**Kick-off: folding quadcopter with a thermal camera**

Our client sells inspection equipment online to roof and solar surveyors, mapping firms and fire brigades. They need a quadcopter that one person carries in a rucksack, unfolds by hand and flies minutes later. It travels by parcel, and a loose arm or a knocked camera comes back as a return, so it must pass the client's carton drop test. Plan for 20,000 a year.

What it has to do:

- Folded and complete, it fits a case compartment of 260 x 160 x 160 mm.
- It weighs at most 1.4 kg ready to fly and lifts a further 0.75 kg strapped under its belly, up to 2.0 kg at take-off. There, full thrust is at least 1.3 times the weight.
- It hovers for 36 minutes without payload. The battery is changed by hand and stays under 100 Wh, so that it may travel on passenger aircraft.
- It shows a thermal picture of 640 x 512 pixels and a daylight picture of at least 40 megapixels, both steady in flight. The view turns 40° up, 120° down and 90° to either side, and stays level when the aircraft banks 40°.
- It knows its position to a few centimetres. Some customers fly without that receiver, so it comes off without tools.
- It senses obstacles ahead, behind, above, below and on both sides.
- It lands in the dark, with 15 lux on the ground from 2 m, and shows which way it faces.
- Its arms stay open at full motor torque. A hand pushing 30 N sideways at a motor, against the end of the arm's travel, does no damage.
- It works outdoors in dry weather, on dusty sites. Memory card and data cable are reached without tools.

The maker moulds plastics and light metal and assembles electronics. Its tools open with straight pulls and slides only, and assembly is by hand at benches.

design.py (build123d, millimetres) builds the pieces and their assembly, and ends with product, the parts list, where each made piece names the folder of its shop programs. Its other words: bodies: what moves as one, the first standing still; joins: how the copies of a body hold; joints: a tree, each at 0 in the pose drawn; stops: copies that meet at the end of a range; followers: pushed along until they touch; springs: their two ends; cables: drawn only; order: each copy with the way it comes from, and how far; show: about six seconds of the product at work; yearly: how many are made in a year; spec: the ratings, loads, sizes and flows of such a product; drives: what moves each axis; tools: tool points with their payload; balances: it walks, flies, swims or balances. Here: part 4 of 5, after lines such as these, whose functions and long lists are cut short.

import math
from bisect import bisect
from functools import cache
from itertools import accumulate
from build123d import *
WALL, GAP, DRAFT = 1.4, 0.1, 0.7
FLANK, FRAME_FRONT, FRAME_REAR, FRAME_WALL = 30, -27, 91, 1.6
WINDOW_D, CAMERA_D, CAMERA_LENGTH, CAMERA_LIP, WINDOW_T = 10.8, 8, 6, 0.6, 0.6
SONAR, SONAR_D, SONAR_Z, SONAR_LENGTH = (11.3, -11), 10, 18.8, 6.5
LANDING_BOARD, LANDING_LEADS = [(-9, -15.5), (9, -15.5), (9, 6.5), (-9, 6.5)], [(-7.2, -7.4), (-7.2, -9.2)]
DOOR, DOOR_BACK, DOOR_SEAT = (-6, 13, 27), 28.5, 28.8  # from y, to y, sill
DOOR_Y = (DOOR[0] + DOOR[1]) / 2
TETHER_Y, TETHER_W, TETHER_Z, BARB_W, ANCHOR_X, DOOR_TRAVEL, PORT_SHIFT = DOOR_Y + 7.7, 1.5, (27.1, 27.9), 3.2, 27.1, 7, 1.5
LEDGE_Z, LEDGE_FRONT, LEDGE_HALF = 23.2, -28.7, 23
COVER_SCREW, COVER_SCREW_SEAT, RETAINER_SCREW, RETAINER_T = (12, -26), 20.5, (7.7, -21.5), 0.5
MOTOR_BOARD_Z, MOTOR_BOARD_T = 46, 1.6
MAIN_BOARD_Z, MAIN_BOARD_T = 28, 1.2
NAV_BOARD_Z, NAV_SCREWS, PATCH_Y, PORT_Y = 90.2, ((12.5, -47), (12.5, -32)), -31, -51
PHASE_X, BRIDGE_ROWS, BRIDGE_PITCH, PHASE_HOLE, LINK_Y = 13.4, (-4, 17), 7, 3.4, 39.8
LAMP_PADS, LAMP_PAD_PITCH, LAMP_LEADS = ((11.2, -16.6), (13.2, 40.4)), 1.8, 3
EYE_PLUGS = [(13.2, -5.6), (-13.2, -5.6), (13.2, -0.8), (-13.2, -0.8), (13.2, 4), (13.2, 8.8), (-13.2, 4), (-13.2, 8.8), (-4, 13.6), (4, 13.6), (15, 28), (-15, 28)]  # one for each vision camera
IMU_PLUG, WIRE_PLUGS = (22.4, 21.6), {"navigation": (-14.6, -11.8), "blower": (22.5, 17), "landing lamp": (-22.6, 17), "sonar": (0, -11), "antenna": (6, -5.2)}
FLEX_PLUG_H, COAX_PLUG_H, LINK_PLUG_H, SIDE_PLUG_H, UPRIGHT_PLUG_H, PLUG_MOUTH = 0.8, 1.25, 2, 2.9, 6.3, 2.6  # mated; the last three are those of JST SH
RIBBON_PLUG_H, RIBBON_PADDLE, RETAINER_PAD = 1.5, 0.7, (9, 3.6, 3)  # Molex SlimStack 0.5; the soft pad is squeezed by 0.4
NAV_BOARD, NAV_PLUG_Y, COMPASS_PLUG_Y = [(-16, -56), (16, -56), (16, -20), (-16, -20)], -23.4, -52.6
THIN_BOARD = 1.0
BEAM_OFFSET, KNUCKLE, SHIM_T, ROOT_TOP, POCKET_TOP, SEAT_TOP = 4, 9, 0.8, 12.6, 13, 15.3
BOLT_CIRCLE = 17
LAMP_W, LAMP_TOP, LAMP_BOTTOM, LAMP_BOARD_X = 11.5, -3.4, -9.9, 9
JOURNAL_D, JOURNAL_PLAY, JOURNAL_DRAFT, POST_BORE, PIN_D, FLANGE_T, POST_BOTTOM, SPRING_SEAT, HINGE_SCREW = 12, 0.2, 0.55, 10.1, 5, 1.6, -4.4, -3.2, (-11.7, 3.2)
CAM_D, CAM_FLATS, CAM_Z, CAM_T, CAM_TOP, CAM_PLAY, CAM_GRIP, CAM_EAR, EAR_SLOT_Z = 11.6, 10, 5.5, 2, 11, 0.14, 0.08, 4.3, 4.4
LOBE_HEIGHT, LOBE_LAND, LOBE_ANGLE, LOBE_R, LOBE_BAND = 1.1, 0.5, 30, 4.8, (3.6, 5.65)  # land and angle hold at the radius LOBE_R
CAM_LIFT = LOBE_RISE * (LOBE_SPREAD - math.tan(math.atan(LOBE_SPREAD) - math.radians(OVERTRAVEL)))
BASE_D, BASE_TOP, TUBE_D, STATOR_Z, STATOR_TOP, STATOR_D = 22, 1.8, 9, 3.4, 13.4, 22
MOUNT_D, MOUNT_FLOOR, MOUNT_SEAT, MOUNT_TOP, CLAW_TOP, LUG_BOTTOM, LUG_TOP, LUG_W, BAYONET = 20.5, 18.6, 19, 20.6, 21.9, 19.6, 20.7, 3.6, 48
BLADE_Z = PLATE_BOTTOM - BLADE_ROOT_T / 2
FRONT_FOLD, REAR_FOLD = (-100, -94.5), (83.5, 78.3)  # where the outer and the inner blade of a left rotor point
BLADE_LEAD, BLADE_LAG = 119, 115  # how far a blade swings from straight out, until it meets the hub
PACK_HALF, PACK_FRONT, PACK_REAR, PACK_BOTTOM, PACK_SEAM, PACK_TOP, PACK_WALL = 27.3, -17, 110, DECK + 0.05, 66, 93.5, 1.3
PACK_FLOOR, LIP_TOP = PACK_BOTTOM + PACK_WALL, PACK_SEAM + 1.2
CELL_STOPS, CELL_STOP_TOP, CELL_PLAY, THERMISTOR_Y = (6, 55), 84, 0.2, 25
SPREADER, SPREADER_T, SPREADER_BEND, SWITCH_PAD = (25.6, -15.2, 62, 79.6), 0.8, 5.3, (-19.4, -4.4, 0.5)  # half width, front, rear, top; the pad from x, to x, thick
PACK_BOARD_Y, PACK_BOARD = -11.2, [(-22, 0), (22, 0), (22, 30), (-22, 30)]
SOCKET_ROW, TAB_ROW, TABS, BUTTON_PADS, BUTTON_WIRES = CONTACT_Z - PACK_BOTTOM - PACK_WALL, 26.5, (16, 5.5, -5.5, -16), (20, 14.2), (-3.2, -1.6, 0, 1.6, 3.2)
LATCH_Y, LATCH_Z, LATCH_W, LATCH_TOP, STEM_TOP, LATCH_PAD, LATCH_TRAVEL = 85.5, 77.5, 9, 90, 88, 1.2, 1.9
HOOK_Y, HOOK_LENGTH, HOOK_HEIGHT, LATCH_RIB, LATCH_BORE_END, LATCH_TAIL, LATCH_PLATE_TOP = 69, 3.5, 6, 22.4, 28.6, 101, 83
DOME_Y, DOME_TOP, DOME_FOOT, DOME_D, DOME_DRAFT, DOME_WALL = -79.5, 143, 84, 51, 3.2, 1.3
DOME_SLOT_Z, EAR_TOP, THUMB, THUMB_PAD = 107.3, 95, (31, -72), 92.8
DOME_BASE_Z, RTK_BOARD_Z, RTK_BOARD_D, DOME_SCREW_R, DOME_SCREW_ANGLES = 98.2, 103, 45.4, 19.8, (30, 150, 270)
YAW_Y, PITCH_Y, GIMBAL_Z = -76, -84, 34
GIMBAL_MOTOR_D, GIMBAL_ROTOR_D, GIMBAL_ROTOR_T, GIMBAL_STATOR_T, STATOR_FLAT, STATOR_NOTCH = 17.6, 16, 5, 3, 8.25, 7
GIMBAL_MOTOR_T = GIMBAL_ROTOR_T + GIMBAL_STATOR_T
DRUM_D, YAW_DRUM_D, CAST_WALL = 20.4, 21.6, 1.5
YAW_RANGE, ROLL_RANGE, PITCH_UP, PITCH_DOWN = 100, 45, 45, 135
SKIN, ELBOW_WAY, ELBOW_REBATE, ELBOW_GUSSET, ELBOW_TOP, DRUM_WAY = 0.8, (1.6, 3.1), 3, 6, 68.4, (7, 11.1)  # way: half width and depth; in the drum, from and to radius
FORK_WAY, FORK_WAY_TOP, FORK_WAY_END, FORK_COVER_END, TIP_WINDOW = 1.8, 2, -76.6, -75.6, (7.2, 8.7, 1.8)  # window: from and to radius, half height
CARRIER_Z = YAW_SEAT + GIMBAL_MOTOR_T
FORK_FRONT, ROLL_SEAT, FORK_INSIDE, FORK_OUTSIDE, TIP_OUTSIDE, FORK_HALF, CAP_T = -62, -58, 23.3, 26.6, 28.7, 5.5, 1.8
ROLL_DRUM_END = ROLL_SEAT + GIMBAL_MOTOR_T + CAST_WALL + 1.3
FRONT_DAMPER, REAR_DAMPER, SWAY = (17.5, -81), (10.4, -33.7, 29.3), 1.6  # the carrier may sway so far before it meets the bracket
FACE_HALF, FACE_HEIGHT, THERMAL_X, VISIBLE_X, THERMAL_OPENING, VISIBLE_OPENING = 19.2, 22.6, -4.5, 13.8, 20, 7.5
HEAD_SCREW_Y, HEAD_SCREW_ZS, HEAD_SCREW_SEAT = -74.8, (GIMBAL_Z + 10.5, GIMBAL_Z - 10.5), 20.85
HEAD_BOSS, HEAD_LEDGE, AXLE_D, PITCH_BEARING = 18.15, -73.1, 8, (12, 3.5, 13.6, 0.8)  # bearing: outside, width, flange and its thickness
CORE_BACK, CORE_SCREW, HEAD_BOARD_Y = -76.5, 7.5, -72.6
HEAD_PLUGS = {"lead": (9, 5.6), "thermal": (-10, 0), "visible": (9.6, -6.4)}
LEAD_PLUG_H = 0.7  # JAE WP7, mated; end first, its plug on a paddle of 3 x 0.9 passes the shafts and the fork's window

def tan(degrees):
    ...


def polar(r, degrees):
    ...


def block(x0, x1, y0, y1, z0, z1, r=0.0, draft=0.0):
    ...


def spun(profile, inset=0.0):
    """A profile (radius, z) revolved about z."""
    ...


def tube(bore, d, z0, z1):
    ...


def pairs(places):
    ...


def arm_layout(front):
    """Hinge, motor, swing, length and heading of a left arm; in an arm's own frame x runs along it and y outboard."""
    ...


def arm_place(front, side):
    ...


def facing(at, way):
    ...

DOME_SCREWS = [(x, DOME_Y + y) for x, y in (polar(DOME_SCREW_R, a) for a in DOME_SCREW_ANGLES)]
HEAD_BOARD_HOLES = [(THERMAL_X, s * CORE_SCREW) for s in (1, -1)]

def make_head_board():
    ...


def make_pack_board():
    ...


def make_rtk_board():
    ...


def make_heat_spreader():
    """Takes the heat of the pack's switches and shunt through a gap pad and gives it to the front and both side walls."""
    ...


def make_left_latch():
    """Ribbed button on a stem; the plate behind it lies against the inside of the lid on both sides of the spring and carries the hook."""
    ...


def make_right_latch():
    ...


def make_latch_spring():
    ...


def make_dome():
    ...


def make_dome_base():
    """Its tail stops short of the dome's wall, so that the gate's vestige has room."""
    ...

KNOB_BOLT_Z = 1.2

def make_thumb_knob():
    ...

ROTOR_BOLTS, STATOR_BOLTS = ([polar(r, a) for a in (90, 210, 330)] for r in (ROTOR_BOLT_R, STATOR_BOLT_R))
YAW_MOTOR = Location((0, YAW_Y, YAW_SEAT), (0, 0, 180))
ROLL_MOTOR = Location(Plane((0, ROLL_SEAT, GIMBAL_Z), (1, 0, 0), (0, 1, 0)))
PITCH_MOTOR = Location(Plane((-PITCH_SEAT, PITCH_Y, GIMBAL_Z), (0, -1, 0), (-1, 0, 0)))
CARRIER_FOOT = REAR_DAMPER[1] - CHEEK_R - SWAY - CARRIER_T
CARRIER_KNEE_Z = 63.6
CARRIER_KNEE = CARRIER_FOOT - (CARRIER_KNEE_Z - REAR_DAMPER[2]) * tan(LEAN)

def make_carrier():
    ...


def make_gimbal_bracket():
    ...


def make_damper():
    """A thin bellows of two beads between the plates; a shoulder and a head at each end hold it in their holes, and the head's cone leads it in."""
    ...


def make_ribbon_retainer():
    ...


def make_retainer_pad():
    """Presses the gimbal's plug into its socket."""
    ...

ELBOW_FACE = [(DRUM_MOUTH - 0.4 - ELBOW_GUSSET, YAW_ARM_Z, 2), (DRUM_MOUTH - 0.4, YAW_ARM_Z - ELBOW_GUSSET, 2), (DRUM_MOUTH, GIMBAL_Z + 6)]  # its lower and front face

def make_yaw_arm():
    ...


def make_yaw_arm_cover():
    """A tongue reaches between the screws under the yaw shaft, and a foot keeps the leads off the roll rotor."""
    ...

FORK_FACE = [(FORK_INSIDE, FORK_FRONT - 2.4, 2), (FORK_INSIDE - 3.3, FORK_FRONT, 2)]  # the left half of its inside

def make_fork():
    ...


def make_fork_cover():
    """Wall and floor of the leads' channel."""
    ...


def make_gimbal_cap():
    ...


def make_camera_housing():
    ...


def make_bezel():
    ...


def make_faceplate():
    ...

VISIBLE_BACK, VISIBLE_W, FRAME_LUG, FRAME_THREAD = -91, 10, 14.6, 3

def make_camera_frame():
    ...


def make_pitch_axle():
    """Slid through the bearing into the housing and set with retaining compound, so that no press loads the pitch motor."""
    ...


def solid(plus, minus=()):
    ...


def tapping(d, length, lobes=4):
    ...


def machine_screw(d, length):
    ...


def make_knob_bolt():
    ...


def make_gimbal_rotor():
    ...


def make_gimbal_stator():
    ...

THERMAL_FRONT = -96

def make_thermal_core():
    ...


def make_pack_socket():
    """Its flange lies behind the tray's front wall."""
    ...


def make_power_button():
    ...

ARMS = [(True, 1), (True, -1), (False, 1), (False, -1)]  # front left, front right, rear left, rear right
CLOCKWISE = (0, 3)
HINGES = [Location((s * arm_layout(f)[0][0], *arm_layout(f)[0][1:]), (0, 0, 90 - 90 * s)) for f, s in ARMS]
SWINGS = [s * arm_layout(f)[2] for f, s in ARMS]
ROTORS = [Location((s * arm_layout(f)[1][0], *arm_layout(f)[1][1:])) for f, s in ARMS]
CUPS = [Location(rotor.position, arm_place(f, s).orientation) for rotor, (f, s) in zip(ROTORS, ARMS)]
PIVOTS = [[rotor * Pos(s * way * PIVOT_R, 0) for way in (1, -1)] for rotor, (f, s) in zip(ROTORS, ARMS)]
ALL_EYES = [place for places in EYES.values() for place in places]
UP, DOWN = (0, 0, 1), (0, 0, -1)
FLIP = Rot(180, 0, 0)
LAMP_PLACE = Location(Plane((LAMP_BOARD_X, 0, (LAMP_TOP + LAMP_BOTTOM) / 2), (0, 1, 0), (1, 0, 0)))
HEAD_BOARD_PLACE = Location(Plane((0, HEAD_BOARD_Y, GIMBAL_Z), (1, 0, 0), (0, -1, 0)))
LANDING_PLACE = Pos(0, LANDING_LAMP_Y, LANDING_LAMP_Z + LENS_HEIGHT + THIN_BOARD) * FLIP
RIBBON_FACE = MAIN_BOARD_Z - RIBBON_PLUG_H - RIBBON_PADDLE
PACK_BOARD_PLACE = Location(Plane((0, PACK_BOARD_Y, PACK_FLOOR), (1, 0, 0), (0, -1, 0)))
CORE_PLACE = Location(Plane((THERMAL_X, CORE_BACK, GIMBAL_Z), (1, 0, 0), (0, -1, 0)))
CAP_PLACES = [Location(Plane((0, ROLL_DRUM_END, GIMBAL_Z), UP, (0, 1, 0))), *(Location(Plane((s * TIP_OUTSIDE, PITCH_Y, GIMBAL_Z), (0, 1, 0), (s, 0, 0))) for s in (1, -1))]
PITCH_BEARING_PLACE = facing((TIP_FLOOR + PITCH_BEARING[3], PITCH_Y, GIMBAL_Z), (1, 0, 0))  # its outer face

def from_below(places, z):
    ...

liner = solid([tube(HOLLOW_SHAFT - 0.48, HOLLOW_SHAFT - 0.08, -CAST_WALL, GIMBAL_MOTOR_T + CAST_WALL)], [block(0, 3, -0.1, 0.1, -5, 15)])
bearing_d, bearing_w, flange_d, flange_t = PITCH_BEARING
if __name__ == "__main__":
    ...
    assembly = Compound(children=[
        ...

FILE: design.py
        Location() * make_heat_spreader(),  # Heat spreader-1
        Pos(0, SPREADER[1] + SPREADER_T) * solid([block(*SWITCH_PAD[:2], 0, SWITCH_PAD[2], LIP_TOP, SPREADER[3])]),  # Switch pad-1
        PACK_BOARD_PLACE * make_pack_board(),  # Pack board-1
        Location() * make_pack_socket(),  # Pack socket-1
        Location(Plane((0, PACK_REAR, PACK_SEAM), (-1, 0, 0), (0, 1, 0))) * make_power_button(),  # Power button-1
        Location() * make_left_latch(),  # Left latch-1
        Location() * make_right_latch(),  # Right latch-1
        *[facing((s * LATCH_RIB, LATCH_Y, LATCH_Z), (s, 0, 0)) * make_latch_spring() for s in (1, -1)],  # Latch spring
        Location() * make_dome(),  # Dome-1
        Location() * make_dome_base(),  # Dome base-1
        Pos(0, 0, RTK_BOARD_Z) * make_rtk_board(),  # RTK board-1
        Pos(0, DOME_Y, RTK_BOARD_Z + THIN_BOARD) * solid([tube(25, 28, 0, 34)]),  # Helix antenna-1
        Pos(0, PORT_Y, RTK_BOARD_Z) * solid([block(-4.5, 4.5, -1.7, 1.7, -6, 0, 1.3), block(-4.13, 4.13, -1.24, 1.24, -10.6, -5, 1.1)]),  # RTK plug-1
        *[place * tapping(2, 10) for place in from_below(DOME_SCREWS, DOME_BASE_Z)],  # Dome screw
        *[Pos(x, y, EAR_TOP) * make_thumb_knob() for x, y in pairs([THUMB])],  # Thumb knob
        *[Pos(x, y, EAR_TOP + KNOB_BOLT_Z) * make_knob_bolt() for x, y in pairs([THUMB])],  # Thumb bolt
        Location() * make_carrier(),  # Carrier-1
        Location() * make_gimbal_bracket(),  # Gimbal bracket-1
        *[place * make_damper() for place in (*(Pos(x, y, CARRIER_Z + CAST_WALL) for x, y in pairs([FRONT_DAMPER])), *(facing(at, (math.copysign(1, at[0]), 0, 0)) for at in pairs([REAR_DAMPER])))],  # Damper
        Pos(0, RETAINER_SCREW[1], LEDGE_Z - RETAINER_T) * make_ribbon_retainer(),  # Ribbon retainer-1
        Pos(0, RETAINER_SCREW[1], LEDGE_Z) * make_retainer_pad(),  # Retainer pad-1
        Pos(0, RETAINER_SCREW[1], RIBBON_FACE) * solid([block(-4.6, 4.6, -2, 2, 0, RIBBON_PADDLE), block(-4.5, 4.5, -1.7, 1.7, RIBBON_PADDLE, RIBBON_PADDLE + RIBBON_PLUG_H)]),  # Ribbon connector-1
        *[place * tapping(1.7, 4) for place in from_below(pairs([RETAINER_SCREW]), LEDGE_Z - RETAINER_T)],  # Retainer screw
        *[motor * make_gimbal_stator() for motor in (YAW_MOTOR, ROLL_MOTOR, PITCH_MOTOR)],  # Gimbal stator
        *[motor * make_gimbal_rotor() for motor in (YAW_MOTOR, ROLL_MOTOR, PITCH_MOTOR)],  # Gimbal rotor
        *[motor * Pos(x, y, GIMBAL_MOTOR_T + CAST_WALL) * machine_screw(1.6, 4) for motor in (YAW_MOTOR, ROLL_MOTOR) for x, y in STATOR_BOLTS],  # Stator screw
        *[motor * Pos(x, y, -CAST_WALL - 0.05 * (motor is PITCH_MOTOR)) * FLIP * machine_screw(1.6, 4) for motor in (YAW_MOTOR, ROLL_MOTOR, PITCH_MOTOR) for x, y in ROTOR_BOLTS],  # Rotor screw
        Location() * make_yaw_arm(),  # Yaw arm-1
        Location() * make_fork(),  # Fork-1
        *[place * make_gimbal_cap() for place in CAP_PLACES],  # Gimbal cap
        Location() * make_yaw_arm_cover(),  # Yaw arm cover-1
        Location() * make_fork_cover(),  # Fork cover-1
        *[place * liner for place in (YAW_MOTOR * Pos(0, 0, CAST_WALL), ROLL_MOTOR)],  # Shaft liner
        PITCH_BEARING_PLACE * solid([tube(10.4, bearing_d, -bearing_w, 0), tube(10.4, flange_d, -flange_t, 0)]),  # Pitch bearing outer ring-1
        PITCH_BEARING_PLACE * solid([tube(AXLE_D, 10.1, -bearing_w, 0)]),  # Pitch bearing inner ring-1
        PITCH_BEARING_PLACE * make_pitch_axle(),  # Pitch axle-1
        Location() * make_camera_housing(),  # Camera housing-1
        Location() * make_bezel(),  # Bezel-1
        Location() * make_faceplate(),  # Faceplate-1
        Location() * make_camera_frame(),  # Camera frame-1
        *[facing((s * HEAD_SCREW_SEAT, HEAD_SCREW_Y, z), (s, 0, 0)) * machine_screw(1.6, 5) for s in (1, -1) for z in HEAD_SCREW_ZS],  # Head screw
        CORE_PLACE * make_thermal_core(),  # Thermal core-1
        CORE_PLACE * Pos(0, 0, CORE_BACK - THERMAL_FRONT - 2) * solid([spun([(0, 0), (6.17, 0), (6.17, 1), (2, 2.1, 12), (0, 2.1)])]),  # Thermal lens-1
        facing((VISIBLE_X, VISIBLE_BACK, GIMBAL_Z), (0, -1, 0)) * solid([block(-VISIBLE_W / 2, VISIBLE_W / 2, -VISIBLE_W / 2, VISIBLE_W / 2, 0, 4.5, 1), spun([(0, 4), (3.55, 4), (3.55, 8.4), (2.8, 8.4), (2.5, 8), (1, 8.4, 4), (0, 8.4)])]),  # Visible camera-1
        HEAD_BOARD_PLACE * make_head_board(),  # Head board-1
        *[facing((x, HEAD_BOARD_Y, GIMBAL_Z + v), (0, 1, 0)) * machine_screw(1.6, 8) for x, v in HEAD_BOARD_HOLES],  # Core screw
    ])

ORANGE, BLACK, GREY = "#f8521f plastic", "#232324 plastic", "#4a4a4e paint"
MADE = {  # material and finish
    "Middle frame": ("PBT-GF30", ORANGE),  # glass-filled PBT
    **dict.fromkeys(("Upper shell", "Nose underside", "Belly cover", "Slotted cover", "Dome", "Dome base", "Left latch", "Right latch"), ("PC-ABS", ORANGE)),
    **dict.fromkeys(("Left front arm", "Right front arm", "Left rear arm", "Right rear arm", "Left front cover", "Right front cover", "Left rear cover", "Right rear cover",
                     "CW mount", "CCW mount", "CW hub", "CCW hub", "Hub plate"), ("PA6-GF30", BLACK)),
    **dict.fromkeys(("CW blade", "CCW blade"), ("PA6-GF30", "#353537 plastic")),
    **dict.fromkeys(("Leg", "Foot"), ("PA6", BLACK)),
    **dict.fromkeys(("Visor", "Faceplate"), ("PC", "#141415 plastic")), **dict.fromkeys(("Top grille", "Air duct"), ("PC-ABS", BLACK)),
    "Lamp lens": ("PC", "#b9bec6 plastic"), "Landing lens": ("PC", "clear"), **dict.fromkeys(("Yaw arm cover", "Fork cover"), ("PA6-GF30", "#4a4a4e plastic")),
    **dict.fromkeys(("Yaw arm", "Fork", "Gimbal cap", "Camera housing", "Gimbal bracket"), ("aluminium A380", GREY)),
    **dict.fromkeys(("Heat sink", "Camera frame"), ("aluminium A380", "aluminium")),
    **dict.fromkeys(("Motor board", "Main board", "Navigation board", "RTK board", "Head board", "Pack board", "Lamp board", "Rear lamp board", "Landing board", "Compass board"), ("FR4", "green plastic")),
    **dict.fromkeys(("Hinge spring", "Propeller spring", "Latch spring"), ("spring steel", "steel")),
    **dict.fromkeys(("Sliding cam", "Arm cam", "Motor shaft"), ("stainless steel 420", "stainless steel")), "Hinge post": ("alloy steel 42CrMo4", "blackened steel"),
    **dict.fromkeys(("Ribbon retainer", "Blade rivet"), ("stainless steel 304", "stainless steel")),
    "Port door": ("TPE", ORANGE), "Thumb knob": ("PC-ABS", ORANGE), "Battery tray": ("PC-ABS V0", "#2b2b2c plastic"), "Battery lid": ("PC-ABS V0", ORANGE),
    "Eye ring": ("aluminium 6061-T6", "#e0402c anodised"), "Bell cap": ("aluminium 7075-T6", "#c0202a anodised"), "Motor base": ("aluminium 6061-T6", "#1e1e20 anodised"), "Pitch axle": ("aluminium 7075-T6", "aluminium"),
    "Carrier": ("aluminium A380", "#28282a paint"), "Bezel": ("aluminium A380", "#b4b5b8 paint"), "Hinge shim": ("acetal (POM)", BLACK),
    "Damper": ("silicone", "black rubber"), **dict.fromkeys(("Sonar sleeve", "Retainer pad"), ("rubber", "black rubber")), "Inertial pad": ("foam", "grey rubber"), "Heat spreader": ("aluminium 1050-H14", "aluminium"),
}


def tapped(places, z0, z1):
    return [{"male": False, "d": 1.6, "pitch": 0.35, "from": [x, y, z0], "to": [x, y, z1]} for x, y in places]


def unit(name, grams, finish=BLACK, **more):
    return {"bought": name, "grams": grams, "finish": finish, **more}


OUTRUNNER, GIMBAL_MOTOR = "frameless brushless motor 2210, 12 slots 14 poles, 900 rpm/V, 11.55 V 15 A", "brushless gimbal motor 17.6 x 8, 4 mm hollow shaft, with bearings, angle sensor and driver, 12 V 0.8 A, 20 mN m peak"
PITCH_RACE = "flanged ball bearing MF128 8 x 12 x 3.5"
BOUGHT = {
    "Bulge screw": {"bought": "ISO7045 M2x4 with nylon patch"},  # a dry lock, as its head bears on PC-ABS
    **{name: {"bought": size + " with thread lock" * size.startswith("ISO7045")} for name, size in {
        "Nose screw": "TAPPING 2x10", "Tail screw": "TAPPING 2x8", "Belly screw": "TAPPING 2x14", "Cover screw": "TAPPING 2x8", "Motor board screw": "TAPPING 2x6", "Stack screw": "TAPPING 2x12",
        "Navigation screw": "TAPPING 2x6", "Hinge screw": "TAPPING 2x8", "Dome screw": "TAPPING 2x10", "Retainer screw": "TAPPING 1.7x4", "Blower screw": "ISO7045 M2x10",
        "Motor screw": "ISO7045 M2x4", "Leg screw": "ISO7045 M2x12", "Mount screw": "ISO7045 M2x4", "Stator screw": "ISO7045 M1.6x4", "Rotor screw": "ISO7045 M1.6x4", "Head screw": "ISO7045 M1.6x5",
        "Core screw": "ISO7045 M1.6x8", "Thumb bolt": "ISO4017 M3x8", "Insert": "INSERT M3x4", "Hinge clip": "DIN6799 4", "Shaft clip": "DIN6799 2.3", "Bearing inner ring": "BEARING 683",
        "Bearing outer ring": "BEARING 683", "Rivet washer": "ISO7089 M2"}.items()},
    "Pitch bearing inner ring": unit(PITCH_RACE, 0.5, "steel", material="steel"), "Pitch bearing outer ring": unit(PITCH_RACE, 0.7, "steel", material="steel"),
    "Thermal pad": unit("thermal gap pad 14 x 14 x 0.8, 6 W/mK, pressed to 0.6", 0.4, "grey rubber", material="silicone"),
    "Thrust shim": unit("shim ring 3 x 4.3 x 0.2", 0.01, "steel", material="steel"),
    "Wave washer": unit("wave washer 3.2 x 6.5 x 0.12, 0.9 free, 8 N at 0.4", 0.02, "steel", material="spring steel"),
    "Shaft liner": unit("slit PTFE tube 3.9 x 0.2, etched, 11 long", 0.05, "white plastic"),
    "Switch pad": unit("thermal gap pad 15 x 12.4 x 0.8, 6 W/mK, pressed to 0.5", 0.4, "grey rubber", material="silicone"), "Cell thermistor": unit("film NTC thermistor 10 k, 25 x 3.6 x 0.5", 0.1, "#b8741a plastic"),
    "Lead sleeve": unit("insulating sleeve 3 x 0.25, 4 long", 0.02, "black rubber", material="silicone"),
    "Stator": unit(OUTRUNNER, 20, "copper"), "Magnet ring": unit(OUTRUNNER, 13, "black paint"),
    "Gimbal stator": unit(GIMBAL_MOTOR, 4, GREY, threads=tapped(STATOR_BOLTS, GIMBAL_MOTOR_T, GIMBAL_ROTOR_T)), "Gimbal rotor": unit(GIMBAL_MOTOR, 5, GREY, threads=tapped(ROTOR_BOLTS, 0, GIMBAL_STATOR_T)),
    "Vision camera": unit("keyed vision camera module 8 x 6 with flex lead and 16-way plug, 3.3 V 0.15 W", 1, "#1c1d20 plastic"), "Camera window": unit("cover glass 10.8 x 0.6", 0.14, "clear", material="glass"),
    "Ultrasonic transducer": unit("ultrasonic transducer 10 mm 40 kHz", 1, "#55504e paint"), "Leg antenna": unit("printed dipole antenna 2.4 / 5.8 GHz", 1, "green plastic"),
    "Contact block": unit("6-way blade contact block 70 A", 5), "Pack socket": unit("6-way blade socket 70 A", 3), "Processor": unit("vision processor with stacked memory and flash, BGA 15 x 15, 5 W", 1.5),
    "Data socket": unit("USB-C socket, flat", 0.8, "steel"), "Card slot": unit("push-push microSD socket 14 x 15 x 1.8, 3.3 V 0.2 A", 0.6, "steel"),
    "Blower": unit("blower fan 30 x 30 x 7, 5 V 0.8 W", 8), "Inertial module": unit("dual inertial module with barometer, 3.3 V 0.3 W", 16, "aluminium"),
    "Patch antenna": unit("ceramic GNSS patch antenna 18 x 18 x 4", 7, "#d8c9a8 plastic"), "Accessory socket": unit("USB-C socket, upright", 0.6, "steel"), "RTK plug": unit("USB-C plug, upright", 1, "steel"),
    "Helix antenna": unit("active dual-band GNSS helix antenna 28 x 34, with phasing network, filter and 30 dB amplifier, 3.3 V 20 mA", 14, "#202020 plastic"), "Ribbon connector": unit("30-way board-to-board connector, 0.5 pitch, 1.5 high when mated, on the leads' paddle of 0.7", 0.2),
    "Cell": unit("lithium-polymer pouch cell with solder tabs, 3.85 V 7100 mAh, 111 x 40.5 x 11.3 at most", 106, "aluminium"), "Power button": unit("push button 12 mm with four charge lamps, 3.3 V", 2),
    "Thermal core": unit("thermal camera core 640 x 512, 30 Hz, 13 mm barrel, with shutter, 5 V 1 W", 30, threads=tapped([(0, s * CORE_SCREW) for s in (1, -1)], 0, 5)),
    "Thermal lens": unit("germanium lens 12.3, f 13 mm", 1.2, "chrome", material="glass"),
    "Visible camera": unit("48 megapixel autofocus camera module, 5 V 0.6 W", 4, "#33453d plastic"),
}
PIECES = {**{name: {"folder": name.lower().replace(" ", "_"), "material": material, "finish": finish} for name, (material, finish) in MADE.items()}, **BOUGHT}
PIECES["Blade rivet"]["set"] = True
CORNERS = ("front left", "front right", "rear left", "rear right")
ARM_PIECES = ("Left front", "Right front", "Left rear", "Right rear")
EYE_NUMBERS = {"front": (1, 2), "top": (3, 4), "side": (5, 6, 7, 8), "down": (9, 10), "rear": (11, 12)}
BACK, FORWARD, LEFT, RIGHT = (0, 1, 0), (0, -1, 0), (1, 0, 0), (-1, 0, 0)


def copies(name, *numbers):
    return [f"{name}-{n}" for n in numbers or (1,)]


def put(names, way=None, travel=None, **more):
    return {"put": [names] if isinstance(names, str) else names, **({"from": list(way), "travel": travel} if way else {}), **more}


def group(name, steps, *coming, **more):
    """Built aside, then brought in as one."""
    return [{"group": name, "steps": steps}, put("@" + name, *coming, **more)]


def bayonet(axle, clockwise):
    """A propeller's way off: pressed down 0.5 out of its notches (a slight turn about a far axis), twisted, and lifted."""
    return {"turn": {"at": list(axle + Vector(-300, 0, LUG_TOP)), "axis": list(BACK), "angle": 0.1}, "path": [[0, 0, -0.1], [0, 0, 12]], "at": list(axle), "lead": 0.1 * 360 / BAYONET * (1 if clockwise else -1)}


def glued(*couples):
    return [[a, b, "glue"] for a, b in couples]


def eye_joins(where, host):
    return glued(*(pair for n in EYE_NUMBERS[where] for pair in ((f"Vision camera-{n}", host), (f"Camera window-{n}", f"Vision camera-{n}"))))


def eye_steps(where):
    return [put(f"{name}-{n}", tuple(Plane(ALL_EYES[n - 1]).z_dir), 15) for n in EYE_NUMBERS[where] for name in ("Vision camera", "Camera window")]


def hinge(name, on, moves, at, axis, **more):
    return {"name": name, "type": "hinge", "on": on, "moves": moves, "at": list(at), "axis": list(axis), **more}


BODIES, JOINS, JOINTS, STOPS, FOLLOWERS, SPRINGS, DRIVES, ARM_STEPS = {"fuselage": ["Middle frame-1"]}, [], [], [], [], [], [], []
ARMS_OPEN = {f"{corner} arm": swing for corner, swing in zip(CORNERS, SWINGS)}
BLADES_OPEN = {}

for k, (corner, (front, side)) in enumerate(zip(CORNERS, ARMS)):
    n, two, hand, nth = k + 1, (2 * k + 1, 2 * k + 2), "CW" if k in CLOCKWISE else "CCW", 1 + k // 2
    arm_copy, cover, strut_copy, mount, hub = f"{ARM_PIECES[k]} arm-1", f"{ARM_PIECES[k]} cover-1", f"Leg-{n}" if front else f"Foot-{n - 2}", f"{hand} mount-{nth}", f"{hand} hub-{nth}"
    blades, rivets, washers, pin, axle = copies(f"{hand} blade", 2 * nth - 1, 2 * nth), copies("Blade rivet", *two), copies("Wave washer", *two), HINGES[k].position, ROTORS[k].position
    one = {name: f"{name}-{n}" for name in (*MADE, *BOUGHT)} | ({} if front else {"Lamp board": f"Rear lamp board-{n - 2}"})
    BODIES[f"{corner} arm"] = [arm_copy, cover, strut_copy, *(one[name] for name in ("Lamp lens", "Lamp board", "Arm cam", "Motor base", "Lead sleeve", "Stator", *["Leg antenna"] * front)),
                               *(c for name in ("Bearing outer ring", "Motor screw", "Leg screw") for c in copies(name, *two))]
    BODIES[f"{corner} cam"] = [one["Sliding cam"]]
    BODIES[f"{corner} rotor"] = [*(one[name] for name in ("Bell cap", "Magnet ring", "Motor shaft", "Thrust shim", "Shaft clip", "Propeller spring", "Hub plate")), mount, hub, *rivets, *washers, *copies("Rivet washer", *two),
                                 *copies("Bearing inner ring", *two), *copies("Mount screw", *two)]
    JOINS += glued((cover, arm_copy), (one["Lamp lens"], arm_copy), (one["Lamp board"], one["Lamp lens"]), (one["Stator"], one["Motor base"]), (one["Lead sleeve"], one["Motor base"]),
                   (one["Magnet ring"], one["Bell cap"]), *[(one["Leg antenna"], strut_copy)] * front)
    JOINS += [[one["Motor shaft"], one["Bell cap"], "press"], *([f"Bearing {ring} ring-{i}", one[seat], "press"] for i in two for ring, seat in (("outer", "Motor base"), ("inner", "Motor shaft"))),
              *([f"Blade rivet-{i}", f"Rivet washer-{i}", "stake"] for i in two), [one["Shaft clip"], one["Motor shaft"], "snap"], [one["Hinge clip"], one["Hinge post"], "snap"],
              [one["Arm cam"], arm_copy, "press"], [one["Propeller spring"], one["Bell cap"], "press"]]
    JOINTS += [hinge(f"{corner} arm", "fuselage", f"{corner} arm", pin, UP, range=sorted((0, SWINGS[k])), holds_by=[one["Arm cam"], one["Sliding cam"]], lifted=True),
               {"name": f"{corner} cam", "type": "slide", "on": "fuselage", "moves": f"{corner} cam", "at": list(pin), "axis": list(UP), "range": [CAM_LIFT - LOBE_HEIGHT - 0.1, CAM_LIFT]},
               hinge(f"{corner} rotor", f"{corner} arm", f"{corner} rotor", axle, UP, after=ARMS_OPEN)]
    for which, blade, washer, pivot, fold, spread in zip(("outer", "inner"), blades, washers, PIVOTS[k], FRONT_FOLD if front else REAR_FOLD, (0, -180 if front else 180)):
        BODIES[f"{corner} {which} blade"] = [blade]
        BLADES_OPEN[f"{corner} {which} blade"] = out = side * (spread - fold)
        beyond = math.copysign(BLADE_LEAD if (out < 0) == (k in CLOCKWISE) else BLADE_LAG, out)
        JOINTS += [hinge(f"{corner} {which} blade", f"{corner} rotor", f"{corner} {which} blade", pivot.position + Vector(0, 0, BLADE_Z), UP,
                         range=sorted((0, out + beyond)), after=ARMS_OPEN, holds_by=[washer, blade])]
    STOPS += [{"joint": f"{corner} arm", "at": end, "between": [arm_copy, "Middle frame-1"]} for end in (0, SWINGS[k])]
    FOLLOWERS += [{"joint": f"{corner} cam", "between": [one["Sliding cam"], one["Arm cam"]], "toward": 1}]
    SPRINGS += [{"copy": one["Hinge spring"], "from": ["fuselage", [pin.X, pin.Y, pin.Z + SPRING_SEAT]], "to": [f"{corner} cam", [pin.X, pin.Y, pin.Z + CAM_Z]]}]
    DRIVES += [{"joint": f"{corner} rotor", "by": [one["Stator"], one["Magnet ring"]], "rated": 0.1, "peak": 0.16, "speed": 54000}]
    outward, (lower_bearing, upper_bearing) = tuple(Plane(CUPS[k]).x_dir), ([f"Bearing outer ring-{i}", f"Bearing inner ring-{i}"] for i in two)
    ARM_STEPS.append([
        *group(f"{corner} arm unit", [
            put(arm_copy), *group(f"{corner} lamp", [put(one["Lamp lens"]), put(one["Lamp board"], [-v for v in outward], 5)], outward, 10),
            *group(f"{corner} motor", [
                put(one["Motor base"]), put(one["Lead sleeve"], DOWN, 6), put(upper_bearing, UP, 8), put(one["Stator"], UP, 15),
                # an anvil through the empty lower seat backs the upper inner ring while the shaft goes in; a flat punch then drives both rings of the lower bearing, with the bell backed
                *group(f"{corner} bell", [put(one["Bell cap"]), put(one["Motor shaft"], DOWN, 12), put(one["Magnet ring"], DOWN, 20), put(mount, UP, 10), put(copies("Mount screw", *two), UP, 8)], UP, 25),
                put(lower_bearing, DOWN, 8), put(one["Thrust shim"], DOWN, 5), put(one["Shaft clip"], RIGHT, 8), put(one["Propeller spring"], UP, 10),
                *group(f"{corner} propeller", [put(hub), put(washers, UP, 5), *(put(blade, UP, 15) for blade in blades[::-1]), put(one["Hub plate"], UP, 10), put(rivets, UP, 10),
                                               put(copies("Rivet washer", *two), DOWN, 5)], **bayonet(axle, k in CLOCKWISE))], UP, 10),
            put(copies("Motor screw", *two), DOWN, 15),
            *(group(f"{corner} leg", [put(strut_copy), put(one["Leg antenna"], UP, 65)], DOWN, 12) if front else [put(strut_copy, DOWN, 12)]), put(copies("Leg screw", *two), DOWN, 15), put(cover, DOWN, 15),
            *group(f"{corner} cartridge", [put(one["Hinge post"]), *(put(one[name], UP, 20) for name in ("Hinge shim", "Hinge spring", "Sliding cam", "Arm cam")), put(one["Hinge clip"], (-side, 0, 0), 10)], DOWN, 20)],
            path=[[0, 0, POCKET_TOP - SEAT_TOP], [side * 40, 0, 0]]),
        put(copies("Hinge screw", *two), DOWN, 12)])

BODIES |= {
    "battery": ["Battery lid-1", "Battery tray-1", *copies("Cell", 1, 2, 3), "Cell thermistor-1", "Pack board-1", "Pack socket-1", "Heat spreader-1", "Switch pad-1", "Power button-1", *copies("Latch spring", 1, 2)],
    "left latch": ["Left latch-1"], "right latch": ["Right latch-1"],
    "yaw arm": ["Yaw arm-1", "Gimbal rotor-1", "Gimbal stator-2", "Gimbal cap-1", "Shaft liner-1", "Yaw arm cover-1", *copies("Rotor screw", 1, 2, 3), *copies("Stator screw", 4, 5, 6)],
    "fork": ["Fork-1", "Gimbal rotor-2", "Gimbal stator-3", "Pitch bearing outer ring-1", "Shaft liner-2", "Fork cover-1", *copies("Gimbal cap", 2, 3), *copies("Rotor screw", 4, 5, 6)],
    "camera": ["Camera housing-1", "Gimbal rotor-3", "Pitch bearing inner ring-1", "Pitch axle-1", "Bezel-1", "Faceplate-1", "Camera frame-1", "Thermal core-1", "Thermal lens-1", "Visible camera-1", "Head board-1",
               *copies("Rotor screw", 7, 8, 9), *copies("Head screw", 1, 2, 3, 4), *copies("Core screw", 1, 2)]}
JOINS += [*eye_joins("front", "Visor-1"), *eye_joins("top", "Upper shell-1"), *eye_joins("side", "Upper shell-1"), *eye_joins("down", "Belly cover-1"), *eye_joins("rear", "Middle frame-1")]
JOINS += glued(("Visor-1", "Upper shell-1"), ("Top grille-1", "Upper shell-1"), *((ring, "Visor-1") for ring in copies("Eye ring", 1, 2)), *((c, "Belly cover-1") for c in (*copies("Sonar sleeve", 1, 2), "Landing lens-1")),
               *((f"Ultrasonic transducer-{n}", f"Sonar sleeve-{n}") for n in (1, 2)), ("Compass board-1", "Upper shell-1"), ("Retainer pad-1", "Ribbon retainer-1"),
               ("Cell thermistor-1", "Cell-3"), ("Heat spreader-1", "Battery tray-1"), ("Switch pad-1", "Heat spreader-1"),
               ("Landing board-1", "Landing lens-1"), ("Inertial pad-1", "Middle frame-1"), ("Inertial module-1", "Inertial pad-1"), ("Cell-1", "Battery tray-1"), ("Cell-2", "Cell-1"), ("Cell-3", "Cell-2"),
               ("Power button-1", "Battery lid-1"), ("Pack board-1", "Battery tray-1"), ("Gimbal cap-1", "Yaw arm-1"), *((c, "Fork-1") for c in (*copies("Gimbal cap", 2, 3), "Fork cover-1", "Gimbal stator-3")),
               ("Yaw arm cover-1", "Yaw arm-1"), *((f"Shaft liner-{n}", f"Gimbal rotor-{n}") for n in (1, 2)),
               ("Bezel-1", "Camera housing-1"), ("Faceplate-1", "Bezel-1"), ("Thermal lens-1", "Thermal core-1"), ("Visible camera-1", "Camera frame-1"),
               ("Thermal pad-1", "Heat sink-1"), ("Air duct-1", "Heat sink-1"), ("Pitch axle-1", "Camera housing-1"), ("Pitch axle-1", "Pitch bearing inner ring-1"))
JOINS += [[part, host, "solder"] for part, host in (("Contact block-1", "Motor board-1"), ("Processor-1", "Main board-1"), ("Data socket-1", "Main board-1"), ("Card slot-1", "Main board-1"), ("Ribbon connector-1", "Main board-1"), ("Patch antenna-1", "Navigation board-1"),
                                                    ("Accessory socket-1", "Navigation board-1"), ("Helix antenna-1", "RTK board-1"), ("RTK plug-1", "RTK board-1"), ("Pack socket-1", "Pack board-1"))]
JOINS += [*([c, "Upper shell-1", "press"] for c in copies("Insert", 1, 2)),  # melted in, and held by their knurls
          ["Battery tray-1", "Battery lid-1", "weld"],  # ultrasonic
          ["Upper shell-1", "Middle frame-1", "snap"], ["Pitch bearing outer ring-1", "Fork-1", "press"], *([f"Thumb knob-{n}", f"Thumb bolt-{n}", "overmould"] for n in (1, 2)),
          *([f"Damper-{n}", plate, "snap"] for n in (1, 2, 3, 4) for plate in ("Carrier-1", "Nose underside-1" if n < 3 else "Gimbal bracket-1"))]
JOINTS += [
    hinge("gimbal yaw", "fuselage", "yaw arm", YAW_MOTOR.position, UP, range=[-YAW_RANGE, YAW_RANGE], after=ARMS_OPEN),
    hinge("gimbal roll", "yaw arm", "fork", ROLL_MOTOR.position, BACK, range=[-ROLL_RANGE, ROLL_RANGE], after=ARMS_OPEN),
    hinge("gimbal pitch", "fork", "camera", (0, PITCH_Y, GIMBAL_Z), LEFT, range=[-PITCH_UP, PITCH_DOWN]),
    *({"name": f"{name} latch", "type": "slide", "on": "battery", "moves": f"{name} latch", "at": [s * PACK_HALF, LATCH_Y, LATCH_Z], "axis": [-s, 0, 0], "range": [0, LATCH_TRAVEL]} for name, s in (("left", 1), ("right", -1))),
    {"name": "battery", "type": "slide", "on": "fuselage", "moves": "battery", "at": [0, 0, PACK_SEAM], "axis": list(BACK), "range": [0, FRAME_REAR - PACK_FRONT + 5], "comes_out": True,
     "after": {"left latch": LATCH_TRAVEL, "right latch": LATCH_TRAVEL}, "holds_by": ["Left latch-1", "Middle frame-1"]}]  # the right latch holds it too
for n, (name, side) in enumerate((("data", 1), ("card", -1)), 1):
    BODIES[f"{name} door"] = [f"Port door-{n}"]
    JOINTS += [{"name": f"{name} door", "type": "slide", "on": "fuselage", "moves": f"{name} door", "at": [side * FLANK, DOOR_Y, DOOR[2] + 3], "axis": [side, 0, 0], "range": [0, DOOR_TRAVEL], "after": ARMS_OPEN,
                "holds_by": [f"Port door-{n}", "Belly cover-1"]}]  # it then swings aside on its tether
    STOPS += [{"joint": f"{name} door", "at": end, "between": [f"Port door-{n}", "Belly cover-1"]} for end in (0, DOOR_TRAVEL)]
STOPS += [{"joint": f"gimbal {name}", "at": end, "between": copies(a) + copies(b)} for name, ends, a, b in (
    ("yaw", (-YAW_RANGE, YAW_RANGE), "Yaw arm", "Carrier"), ("roll", (-ROLL_RANGE, ROLL_RANGE), "Fork", "Yaw arm"), ("pitch", (-PITCH_UP, PITCH_DOWN), "Camera housing", "Fork")) for end in ends]
STOPS += [{"joint": "battery", "at": 0, "between": ["Battery tray-1", "Middle frame-1"]},
          *({"joint": f"{name.lower()} latch", "at": end, "between": [f"{name} latch-1", "Battery lid-1"]} for name in ("Left", "Right") for end in (0, LATCH_TRAVEL))]
SPRINGS += [{"copy": f"Latch spring-{n}", "from": ["battery", [s * LATCH_RIB, LATCH_Y, LATCH_Z]], "to": [f"{name} latch", [s * LATCH_BORE_END, LATCH_Y, LATCH_Z]]} for n, name, s in ((1, "left", 1), (2, "right", -1))]
DRIVES += [{"joint": f"gimbal {name}", "by": [f"Gimbal stator-{n}", f"Gimbal rotor-{n}"], "rated": 0.008, "peak": 0.02, "speed": 300} for n, name in enumerate(("yaw", "roll", "pitch"), 1)]

FORK_STEPS = [
    put("Fork-1"), put(["Pitch bearing outer ring-1", "Pitch bearing inner ring-1"], LEFT, 8), put(["Gimbal stator-2", "Gimbal rotor-2"], BACK, 8), put(copies("Rotor screw", 4, 5, 6), FORWARD, 8)]
GIMBAL_STEPS = [
    put("Yaw arm-1"), put(["Gimbal stator-1", "Gimbal rotor-1"], UP, 10), put(copies("Rotor screw", 1, 2, 3), DOWN, 8),
    # the leads are threaded, small plug first, through the loose carrier and the yaw shaft, and laid down the elbow into the roll drum
    put("Yaw arm cover-1", path=[[0, -6, -2], [0, -40, 0]]), *group("fork unit", FORK_STEPS, FORWARD, 60),
    put(copies("Stator screw", 4, 5, 6), BACK, 8), put("Shaft liner-2", BACK, 12), put("Carrier-1", UP, 50), put(copies("Stator screw", 1, 2, 3), UP, 8), put("Shaft liner-1", UP, 12),
    # they go on through the roll shaft and round the empty fork into its tips, the head's lead straight out through the window
    put("Camera housing-1", FORWARD, 40), put(["Gimbal stator-3", "Gimbal rotor-3"], RIGHT, 12), put(copies("Rotor screw", 7, 8, 9), LEFT, 8), put("Pitch axle-1", LEFT, 12),
    put("Fork cover-1", DOWN, 20),
    # the head's lead goes in through the axle and is plugged in; it lies in the frame's notch as the camera core goes in
    *group("camera core", [put("Camera frame-1"), put("Thermal core-1", FORWARD, 20), put("Thermal lens-1", FORWARD, 5), put("Visible camera-1", FORWARD, 10), put("Head board-1", BACK, 5), put(copies("Core screw", 1, 2), BACK, 10)], FORWARD, 35),
    put(copies("Head screw", 1, 2), LEFT, 8), put(copies("Head screw", 3, 4), RIGHT, 8), put("Bezel-1", FORWARD, 8), put("Faceplate-1", FORWARD, 8),
    *(put(f"Gimbal cap-{n}", path=[list(way), [0, 0, -25]]) for n, way in ((1, BACK), (2, LEFT), (3, RIGHT))),
    put("Damper-3", RIGHT, 5), put("Damper-4", LEFT, 5), put("Gimbal bracket-1", DOWN, 15)]
BATTERY_STEPS = [
    put("Battery lid-1"), put("Power button-1", DOWN, 10),
    *(step for n, name, way in ((1, "Left", RIGHT), (2, "Right", LEFT)) for step in group(f"{name.lower()} latch unit", [put(f"{name} latch-1"), put(f"Latch spring-{n}", way, 10)], DOWN, 28)),
    *group("tray unit", [put("Battery tray-1"), *group("pack board unit", [put("Pack board-1"), put("Pack socket-1", FORWARD, 8)], UP, 15), *(put(cell, UP, 30) for cell in copies("Cell", 1, 2, 3)),
                         put("Cell thermistor-1", UP, 5), *group("spreader unit", [put("Heat spreader-1"), put("Switch pad-1", BACK, 5)], path=[[0, -1, 0], [0, 0, 25]])], DOWN, 36)]
AIRCRAFT_STEPS = [
    put("Middle frame-1"), *eye_steps("rear"), put("Inertial pad-1", DOWN, 25), put("Inertial module-1", DOWN, 25),
    *group("navigation unit", [put("Navigation board-1"), put(["Patch antenna-1", "Accessory socket-1"], UP, 8)], UP, 10), put(copies("Navigation screw", 1, 2, 3, 4), UP, 10),
    *group("top", [put("Upper shell-1"), put(copies("Insert", 1, 2), UP, 6), *eye_steps("top"), *eye_steps("side"), put("Top grille-1", FORWARD, 20), put("Compass board-1", DOWN, 12)], UP, 40), put(copies("Tail screw", 1, 2), DOWN, 70),
    *group("visor unit", [put("Visor-1"), *eye_steps("front"), put(copies("Eye ring", 1, 2), FORWARD, 5)], FORWARD, 20),
    *ARM_STEPS[0], *ARM_STEPS[1],
    # the front dampers are drawn into the roof while its far side is open, and later down through the carrier
    *group("nose unit", [put("Nose underside-1"), put(copies("Damper", 1, 2), DOWN, 8)], DOWN, 60), put(copies("Nose screw", 1, 2, 3, 4), DOWN, 20), *ARM_STEPS[2], *ARM_STEPS[3],
    # the four looms are soldered to the underside of the motor board before the cooler covers it
    *group("motor board unit", [put("Motor board-1"), put("Contact block-1", UP, 10)], DOWN, 40), put(copies("Motor board screw", 1, 2, 3, 4), DOWN, 20),
    *group("cooler", [put("Heat sink-1"), put("Blower-1", UP, 12), put(copies("Blower screw", 1, 2), UP, 12), put("Air duct-1", UP, 12), put("Thermal pad-1", DOWN, 5)], DOWN, 20),
    *group("main board unit", [put("Main board-1"), put(["Processor-1", "Data socket-1", "Card slot-1"], UP, 5), put("Ribbon connector-1", DOWN, 5)], DOWN, 10), put(copies("Stack screw", 1, 2, 3, 4), DOWN, 15),
    # the belly's leads are plugged in while it hangs 40 below its place, and fold into their loops as it rises
    *group("belly", [put("Belly cover-1"), *eye_steps("down"), *(step for n in (1, 2) for step in group(f"sonar {n}", [put(f"Sonar sleeve-{n}"), put(f"Ultrasonic transducer-{n}", UP, 8)], DOWN, 10)),
                     put("Landing lens-1", UP, 10), put("Landing board-1", UP, 15), put(copies("Port door", 1, 2), UP, 10)], DOWN, 40),
    put([*copies("Belly screw", 1, 2, 3, 4), *copies("Bulge screw", 1, 2)], DOWN, 18),
    *group("gimbal", GIMBAL_STEPS, DOWN, 85), *group("retainer", [put("Ribbon retainer-1"), put("Retainer pad-1", UP, 5)], DOWN, 10),
    put(copies("Retainer screw", 1, 2), DOWN, 10), put("Slotted cover-1", DOWN, 20), put(copies("Cover screw", 1, 2), DOWN, 12),
    *group("RTK module", [put("Dome-1"), *group("receiver", [put("RTK board-1"), put("Helix antenna-1", UP, 10), put("RTK plug-1", DOWN, 10)], DOWN, 55), put("Dome base-1", DOWN, 20),
                          put(copies("Dome screw", 1, 2, 3), DOWN, 20)], UP, 20),
    *(step for n in (1, 2) for step in group(f"thumbscrew {n}", [put(f"Thumb bolt-{n}"), put(f"Thumb knob-{n}", UP, 5)], UP, 12))]
ORDER = [*BATTERY_STEPS, *group("aircraft", AIRCRAFT_STEPS, FORWARD, 140, aside={"Left latch-1": [-LATCH_TRAVEL, 0, 0], "Right latch-1": [LATCH_TRAVEL, 0, 0]})]

ROTORS_AT = lambda turns: {f"{corner} rotor": 360 * turns * (-1 if k in CLOCKWISE else 1) for k, corner in enumerate(CORNERS)}
SHOW = [
    {"move": dict(list(ARMS_OPEN.items())[:2]), "seconds": 0.9}, {"move": dict(list(ARMS_OPEN.items())[2:]), "seconds": 0.9}, {"move": BLADES_OPEN, "seconds": 0.6},
    {"move": {**ROTORS_AT(3), "gimbal pitch": 90}, "seconds": 1, "steady": True}, {"move": {**ROTORS_AT(6), "gimbal pitch": 20, "gimbal yaw": 55}, "seconds": 1, "steady": True},
    {"move": {**ROTORS_AT(9), "gimbal yaw": -55, "gimbal roll": 25}, "seconds": 1, "steady": True}, {"move": {**ROTORS_AT(12), "gimbal pitch": 0, "gimbal yaw": 0, "gimbal roll": -25}, "seconds": 1, "steady": True}]


def drawn(d, finish, stops):
    return {"d": d, "finish": finish, "through": [[body, [round(v, 2) for v in at], [round(v, 3) for v in way.normalized()]] for body, at, way in stops]}


def cable(d, finish, *runs):
    """Runs of (body, points); at each point it heads between the way it came and the way it goes on."""
    stops = [(body, Vector(point)) for body, points in runs for point in points]
    legs = [b - a for (_, a), (_, b) in zip(stops, stops[1:])]
    return drawn(d, finish, [(*stop, a + b) for stop, a, b in zip(stops, [legs[0], *legs], [*legs, legs[-1]])])


def laid(d, finish, *runs):
    """Runs of (body, corners); it lies straight between them, and rounds each with a radius of three and a half diameters."""
    corners = [(body, Vector(point)) for body, points in runs for point in points]
    legs = [(b - a).normalized() for (_, a), (_, b) in zip(corners, corners[1:])]
    stops = [(*corners[0], legs[0])]
    for (body, at), a, b in zip(corners[1:], legs, legs[1:]):
        reach = max(3.5 * d * tan(a.get_angle(b) / 2), d)
        stops += [(body, at - a * reach, a), (body, at + b * reach, b)]
    return drawn(d, finish, [*stops, (*corners[-1], legs[-1])])


def strands(count, pitch, lead):
    """The cores of a flat lead, side by side across the body."""
    return [{**lead, "through": [[body, [round(x + pitch * (k - (count - 1) / 2), 2), y, z], way] for body, (x, y, z), way in lead["through"]]} for k in range(count)]


def sided(side, points):
    return [(side * x, y, z) for x, y, z in points]


def arm_wire(k, d, finish, lane, in_cup, in_body):
    """From a motor cup along the arm and round its hinge; lane is its height in the loom."""
    front, side = ARMS[k]
    length, hand = arm_layout(front)[3], -side if front else side
    along = [(length - 23, 4, 6 + 0.9 * lane), (105, 4, 8 + lane), (60, 4, 8 + lane)] if front else [(length - 23, 4, lane - 3.4), (104, 4, 2 + lane), (60, 4, 3.5 + lane)]
    along += [(22, 4.1, 4 + 3.5 * front + lane), (14, 3.5, 4 + 3.5 * front + lane), (10.4, -1, 4 + 1.5 * front + lane)]
    placed = lambda place, points: [(place * Pos(a, hand * v, z)).position for a, v, z in points]
    return cable(d, finish, (f"{CORNERS[k]} arm", placed(CUPS[k], in_cup) + placed(arm_place(front, side), along)),
                 ("fuselage", placed(arm_place(front, side), [(9.2, -10.5, 4 + lane)]) + sided(side, in_body)))


def service_loop(front, z):
    """Inside the body a loom lies in a loose bight, 23 longer than the straight way; an opening arm draws 19 of it round its knuckle."""
    y, way = (-28.3, -1) if front else (63.7, 1)
    return [(15, y + 3.6 * way, z), (6.5, y + 4.3 * way, z), (2, y, z), (6.2, y - 4.3 * way, z)]


def arm_loom(k):
    """Three phases, the lamp's two wires and, in front, the antenna's coaxial lead."""
    (front, side), level, under, wires = ARMS[k], HINGES[k].position.Z + 4, MOTOR_BOARD_Z - 1.1, []
    for n, colour in enumerate(("black rubber", "red rubber", "yellow rubber")):
        lane, (u, v), rank = 1.35 * (n - 1), polar(0.8, 60 + 120 * ((n + 2) % 3)), n if front else 2 - n
        x, y = PHASE_X + 0.5 - 1.4 * n, BRIDGE_ROWS[not front] + rank * BRIDGE_PITCH + side * PHASE_HOLE
        in_cup = [(u - BOLT_CIRCLE / 2, v, STATOR_Z - 1), (u - BOLT_CIRCLE / 2, v, -2.4), (u - 10, v, lane - 6), (-15, 0, lane - 7.4)]
        if front:
            down = -21.6 + 1.4 * n
            in_body = [(12.5, down - 0.8, 72 + lane), (14.3, down, 64), (14.3, down, 50), (14.3 - 0.3 * n, down + 4.5, under), (x, -12, under), (x, y - 2.5, under)]
        else:
            in_body = [(12, 54.5, level + 1.5 + lane), (x + 0.4, 47.5, under - 0.4), (x, 43, under), (x, y + 2.5, under)]
        wires.append(arm_wire(k, 1.3, colour, lane, in_cup, [*service_loop(front, level + lane), *in_body, (PHASE_X, y, MOTOR_BOARD_Z)]))
    (x, y), lamp_z = LAMP_PADS[not front], LAMP_PLACE.position.Z
    for s, colour in WIRE_PAIR:
        lane, pad = -2.8 - 0.33 * s, y + s * LAMP_PAD_PITCH / 2
        in_cup = [(LAMP_BOARD_X, s * LAMP_LEADS, lamp_z), (3, s, lamp_z - 1), (-8, 1.5 * s, -9.2), (-15, 1.4 * s, -9.4)]
        if front:
            in_body = [(12.5, -20.5 + s / 2, 70), (15.7, -19.5 + s / 2, 62), (15.7, -19.5 + s / 2, 47), (13.5, pad - 1.5, under - 1.2)]
        else:
            in_body = [(12.5, 54, level + lane + 1.5), (x + 1.5, 48, under - 1.5), (x + 1.8, pad + 2, under - 0.2)]
        wires.append(arm_wire(k, 0.6, colour, lane, in_cup, [*service_loop(front, level + lane), *in_body, (x, pad, MOTOR_BOARD_Z)]))
    x, y = WIRE_PLUGS["antenna"]
    in_body = [*service_loop(front, level + 2.43), (13, -22.5, 75.5), (15.7, -21.8, 66), (15.7, -21.8, 47), (11, -20, 33), (7.5, -17, 27), (x, y - 4, UNDER_COAX), (x, y, UNDER_COAX)]
    return wires + [arm_wire(k, 0.8, "grey rubber", 2.43, [(0, 0, -18), (-0.6, 0, -12.5), (-4.5, 0, -9.8), (-15, 0, -10)], in_body)] * front


def flex(*points):
    return cable(FLEX_T, FLEX, ("fuselage", points))


def eye_back(n):
    return (ALL_EYES[n - 1] * Pos(0, 0, -CAMERA_LENGTH)).position


def eye_lead(n, *points):
    """A vision camera's own lead, to its own plug; the points are those of the left side."""
    x, y = EYE_PLUGS[n - 1]
    return flex(eye_back(n), *sided(math.copysign(1, x), points), (x, y, UNDER_FLEX))


def slack_lead(n, *corners):
    """The lead of a camera in the belly, with a service loop."""
    x, y = EYE_PLUGS[n - 1]
    return laid(FLEX_T, FLEX, ("fuselage", [eye_back(n), *corners, (x, y + 3.5, UNDER_FLEX), (x, y, UNDER_FLEX)]))


def down_to_plug(n, lane):
    """Through the deck beside the contact block, and under the main board along the row of plugs."""
    x, low = 13.6 + 0.7 * lane, UNDER_FLEX - 0.2
    return [(x, -23.6, 69), (x, -23.6, 50), (x + 1, -21, 31), (x + 1, -17, low), (x + 1, EYE_PLUGS[n - 1][1] - 3, low)]


def gimbal_ways(side, x, z):
    """The ways of a core to the yaw motor, on to the roll motor, and round the left or right half of the fork; x and z are its lanes."""
    top, deep, fork, behind = CARRIER_Z + CAST_WALL, (SKIN + ELBOW_WAY[1]) / 2, (SKIN + FORK_WAY + GAP) / 2, ROLL_DRUM_END - GAP
    ((y0, z0, _), (y1, z1, _), _), ((x2, y2, _), (x3, y3, _)), over_rotor = ELBOW_FACE, FORK_FACE, GIMBAL_Z + DRUM_WAY[1] - 0.8
    to_yaw = [(RETAINER_SCREW[1] - 2, RIBBON_FACE + RIBBON_PADDLE / 2), (-36, 26.3), (CARRIER_FOOT + 2.4, 31), (CARRIER_KNEE + 2.5, CARRIER_KNEE_Z + 1.5), (-57.2, top + 0.6), (-66, top + 0.6), (-71, top + 3), (YAW_Y, top + 3), (YAW_Y, CARRIER_Z - 1)]
    to_roll = [(YAW_Y, z0 + deep - GAP), (y0 + 0.45 * deep, z0 + deep - GAP), (y1 + deep, z1 + 0.4 * deep), (y1 + deep + 0.2, over_rotor), (ROLL_SEAT + GIMBAL_MOTOR_T, over_rotor), (behind, GIMBAL_Z + 6.4),
               (behind, GIMBAL_Z), (ROLL_SEAT + GIMBAL_MOTOR_T - 1.5, GIMBAL_Z)]
    to_tip = [(x, y3 + fork, GIMBAL_Z), (4.5, y3 + fork, z), (x3 + 0.33 * fork, y3 + fork, z), (x2 + fork, y2 + 0.5 * fork, z)]
    return ("fuselage", sided(side, [(x, *q) for q in to_yaw])), ("yaw arm", sided(side, [(x, *q) for q in to_roll])), ("fork", sided(side, to_tip))


# Rails: pack 11.55 V, 12 A in hover, 25 A at 2 kg, 46 A at full throttle and 62 A peak, through two fuses of 40 A, two pairs of switches in the plus lead and the 70 A blade contacts to the motor board.
#   Pack voltage, 2.6 A at most, through a 4 A fuse and the latched link (two contacts of 2.5 A and two AWG 24 wires each way) to the main board; 5 V 3 A, 3.3 V 3 A and 1 V 6 A from converters there.
# Propeller motors: one bridge each on the motor board, held to 15 A by its shunt, three wires through each arm; commutated by back-EMF, no brakes.
# Arm lamps, red in front and green behind: 5 V from a converter and a switch for each colour on the motor board, two wires each. Antennas: coaxial leads from the radio module to the front legs.
# Gimbal motors: own drivers and angle sensors, pack voltage behind a 1.5 A fuse, 0.8 A peak each and 1 A in all, on the right lead: two PTFE wires of AWG 30 each way, 1.7 A together, and their bus.
#   The head board's controller reads the gyro and commands them.
# Cameras of the head: 5 V 0.4 A on three cores and back by all shields; a clock pair each, one data pair for the thermal and two for the visible camera, on the left lead, to the processor.
# Vision cameras: 3.3 V, a data pair and a clock pair each, on a flex lead and plug of their own. Inertial module, blower, navigation board and RTK module: from the main board.
# Compass: 3.3 V and the sensor bus, on four wires from the navigation board; 90 ahead of the pack board it sees under 0.07 uT per ampere.
# Landing lamp: 5 V 0.2 A through a switch and a resistor of its own. Ultrasonic pair: a bridge on the pack voltage, and an amplifier of 65 dB. Both on the main board.
# The pack's button wakes its monitor, and through the pack's controller opens its switches, which cuts all drives.
FLEX_T, MOTOR_WIRE, FLEX, MAIN_TOP = 0.3, 0.55, "#b8741a plastic", MAIN_BOARD_Z + MAIN_BOARD_T
UNDER_FLEX, UNDER_WIRE, UNDER_COAX = MAIN_BOARD_Z - FLEX_PLUG_H - FLEX_T / 2, MAIN_BOARD_Z - SIDE_PLUG_H / 2, MAIN_BOARD_Z - COAX_PLUG_H
HEAD_PLUG_Y, WIRE_PAIR = HEAD_BOARD_Y + FLEX_PLUG_H + FLEX_T / 2, ((1, "red rubber"), (-1, "black rubber"))
head_plug = lambda name: (HEAD_PLUGS[name][0], HEAD_PLUG_Y, GIMBAL_Z + HEAD_PLUGS[name][1])


def motor_wires(colour, x, z):
    """One wire of the lead that runs from motor to motor."""
    to_yaw, to_roll, to_tip = gimbal_ways(-1, x, z)
    prong = to_tip[1][-1][0]
    into_stator = [(prong, PITCH_Y + GIMBAL_MOTOR_D / 2, z), (prong - 0.9, PITCH_Y + STATOR_NOTCH, z)]
    return [laid(MOTOR_WIRE, colour, *runs) for runs in ([to_yaw], [("fuselage", to_yaw[1][-1:]), to_roll], [("yaw arm", to_roll[1][-1:]), to_tip, ("fork", into_stator)])]


def head_core(x, z):
    """One core of the head's lead: out through the window of the left tip, and in through the axle."""
    (_, to_yaw), (_, to_roll), (_, to_tip) = gimbal_ways(1, x, z)
    window, under_cap = PITCH_Y + sum(TIP_WINDOW[:2]) / 2, TIP_OUTSIDE + GAP
    round_tip = [(to_tip[-1][0], window, z), (under_cap, window, z), (under_cap, PITCH_Y, z)]
    (u, _, v), behind = head_plug("lead"), HEAD_BOARD_Y + LEAD_PLUG_H + FLEX_T / 2
    in_head = [(15.6, PITCH_Y, z), (15.6, behind, z + 1), (13, behind, z + 5), (u, behind, v + z - GIMBAL_Z + 0.6)]
    return laid(FLEX_T, FLEX, ("fuselage", to_yaw[:-1]), ("yaw arm", to_roll[:-1]), ("fork", to_tip + round_tip), ("camera", in_head))


def belly_wires(s, colour):
    """One wire of each ultrasonic transducer and of the landing lamp, each with a service loop."""
    (x, y), (_, plug_y), (lamp_x, lamp_y), lane, back = SONAR, WIRE_PLUGS["sonar"], WIRE_PLUGS["landing lamp"], 0.35 * s, SONAR_Z + SONAR_LENGTH + 0.3
    sonar = [(x - 1 + lane, y, back), (x - 1 + lane, y + 7, back), (x - 1 + lane, 18 + lane, 24.2), (4.6 - lane, 18 + lane, 24.2), (4.6 - lane, 0, 24.6), (1 - s / 2, -5, UNDER_WIRE), (1 - s / 2, plug_y + PLUG_MOUTH, UNDER_WIRE)]
    pad = (LANDING_PLACE * Pos(*LANDING_LEADS[s < 0], -0.3)).position
    lamp = [pad, (lane - 12.2, pad.Y - 3, pad.Z), (lane - 12.2, 44, 23.5), (lane - 12.2, 8 - lane, 23.5), (-17.6 - lane, 8 - lane, 23.5), (-16.6 - lane, lamp_y - s / 2, UNDER_WIRE), (lamp_x + PLUG_MOUTH, lamp_y - s / 2, UNDER_WIRE)]
    return [laid(0.6, colour, ("fuselage", corners)) for corners in (sided(1, sonar), sided(-1, sonar), lamp)]


def button_wire(s, colour):
    """Under the latch, and over the ribs that hold the cells."""
    x, lane, low, high, pad = 22.8, 0.4 * s, PACK_SEAM - 4, CELL_STOP_TOP + 2.3, PACK_FLOOR + BUTTON_PADS[1] + s
    return laid(0.6, f"{colour} rubber", ("battery", [(7, PACK_REAR - 3.3, PACK_SEAM + lane), (18, 106.5, low + lane), (x, 103.2, low + lane), (x, 61 + lane, low + lane), (x, 61 + lane, high + lane), (x, -lane, high + lane),
                                                     (x, -lane, pad), (21.2, -8, pad), (BUTTON_PADS[0], PACK_BOARD_Y, pad)]))


CABLES = [
    *(wire for k in range(4) for wire in arm_loom(k)),
    *strands(12, 1.5, laid(1.1, "white plastic", ("fuselage", [(0, y, z) for z, ys in ((MOTOR_BOARD_Z + MOTOR_BOARD_T + LINK_PLUG_H / 2, (LINK_Y + 3, 48)), (MAIN_BOARD_Z - LINK_PLUG_H / 2, (48, LINK_Y + 3))) for y in ys]))),
    *strands(2, 0.8, cable(0.8, "white plastic", ("fuselage", [(0, NAV_PLUG_Y, NAV_BOARD_Z - UPRIGHT_PLUG_H), (-0.6, -23.1, 80.5), (-8, -20, 73), (-11.5, -20, 66), (-11.8, -20, 54), (-15, -16.8, 49.5), (-16.4, -16.6, 43),
                                                               (-16, -19.2, 37), (-14.8, -18.5, 31.4), (WIRE_PLUGS["navigation"][0], WIRE_PLUGS["navigation"][1] - PLUG_MOUTH, MAIN_TOP + SIDE_PLUG_H / 2)]))),
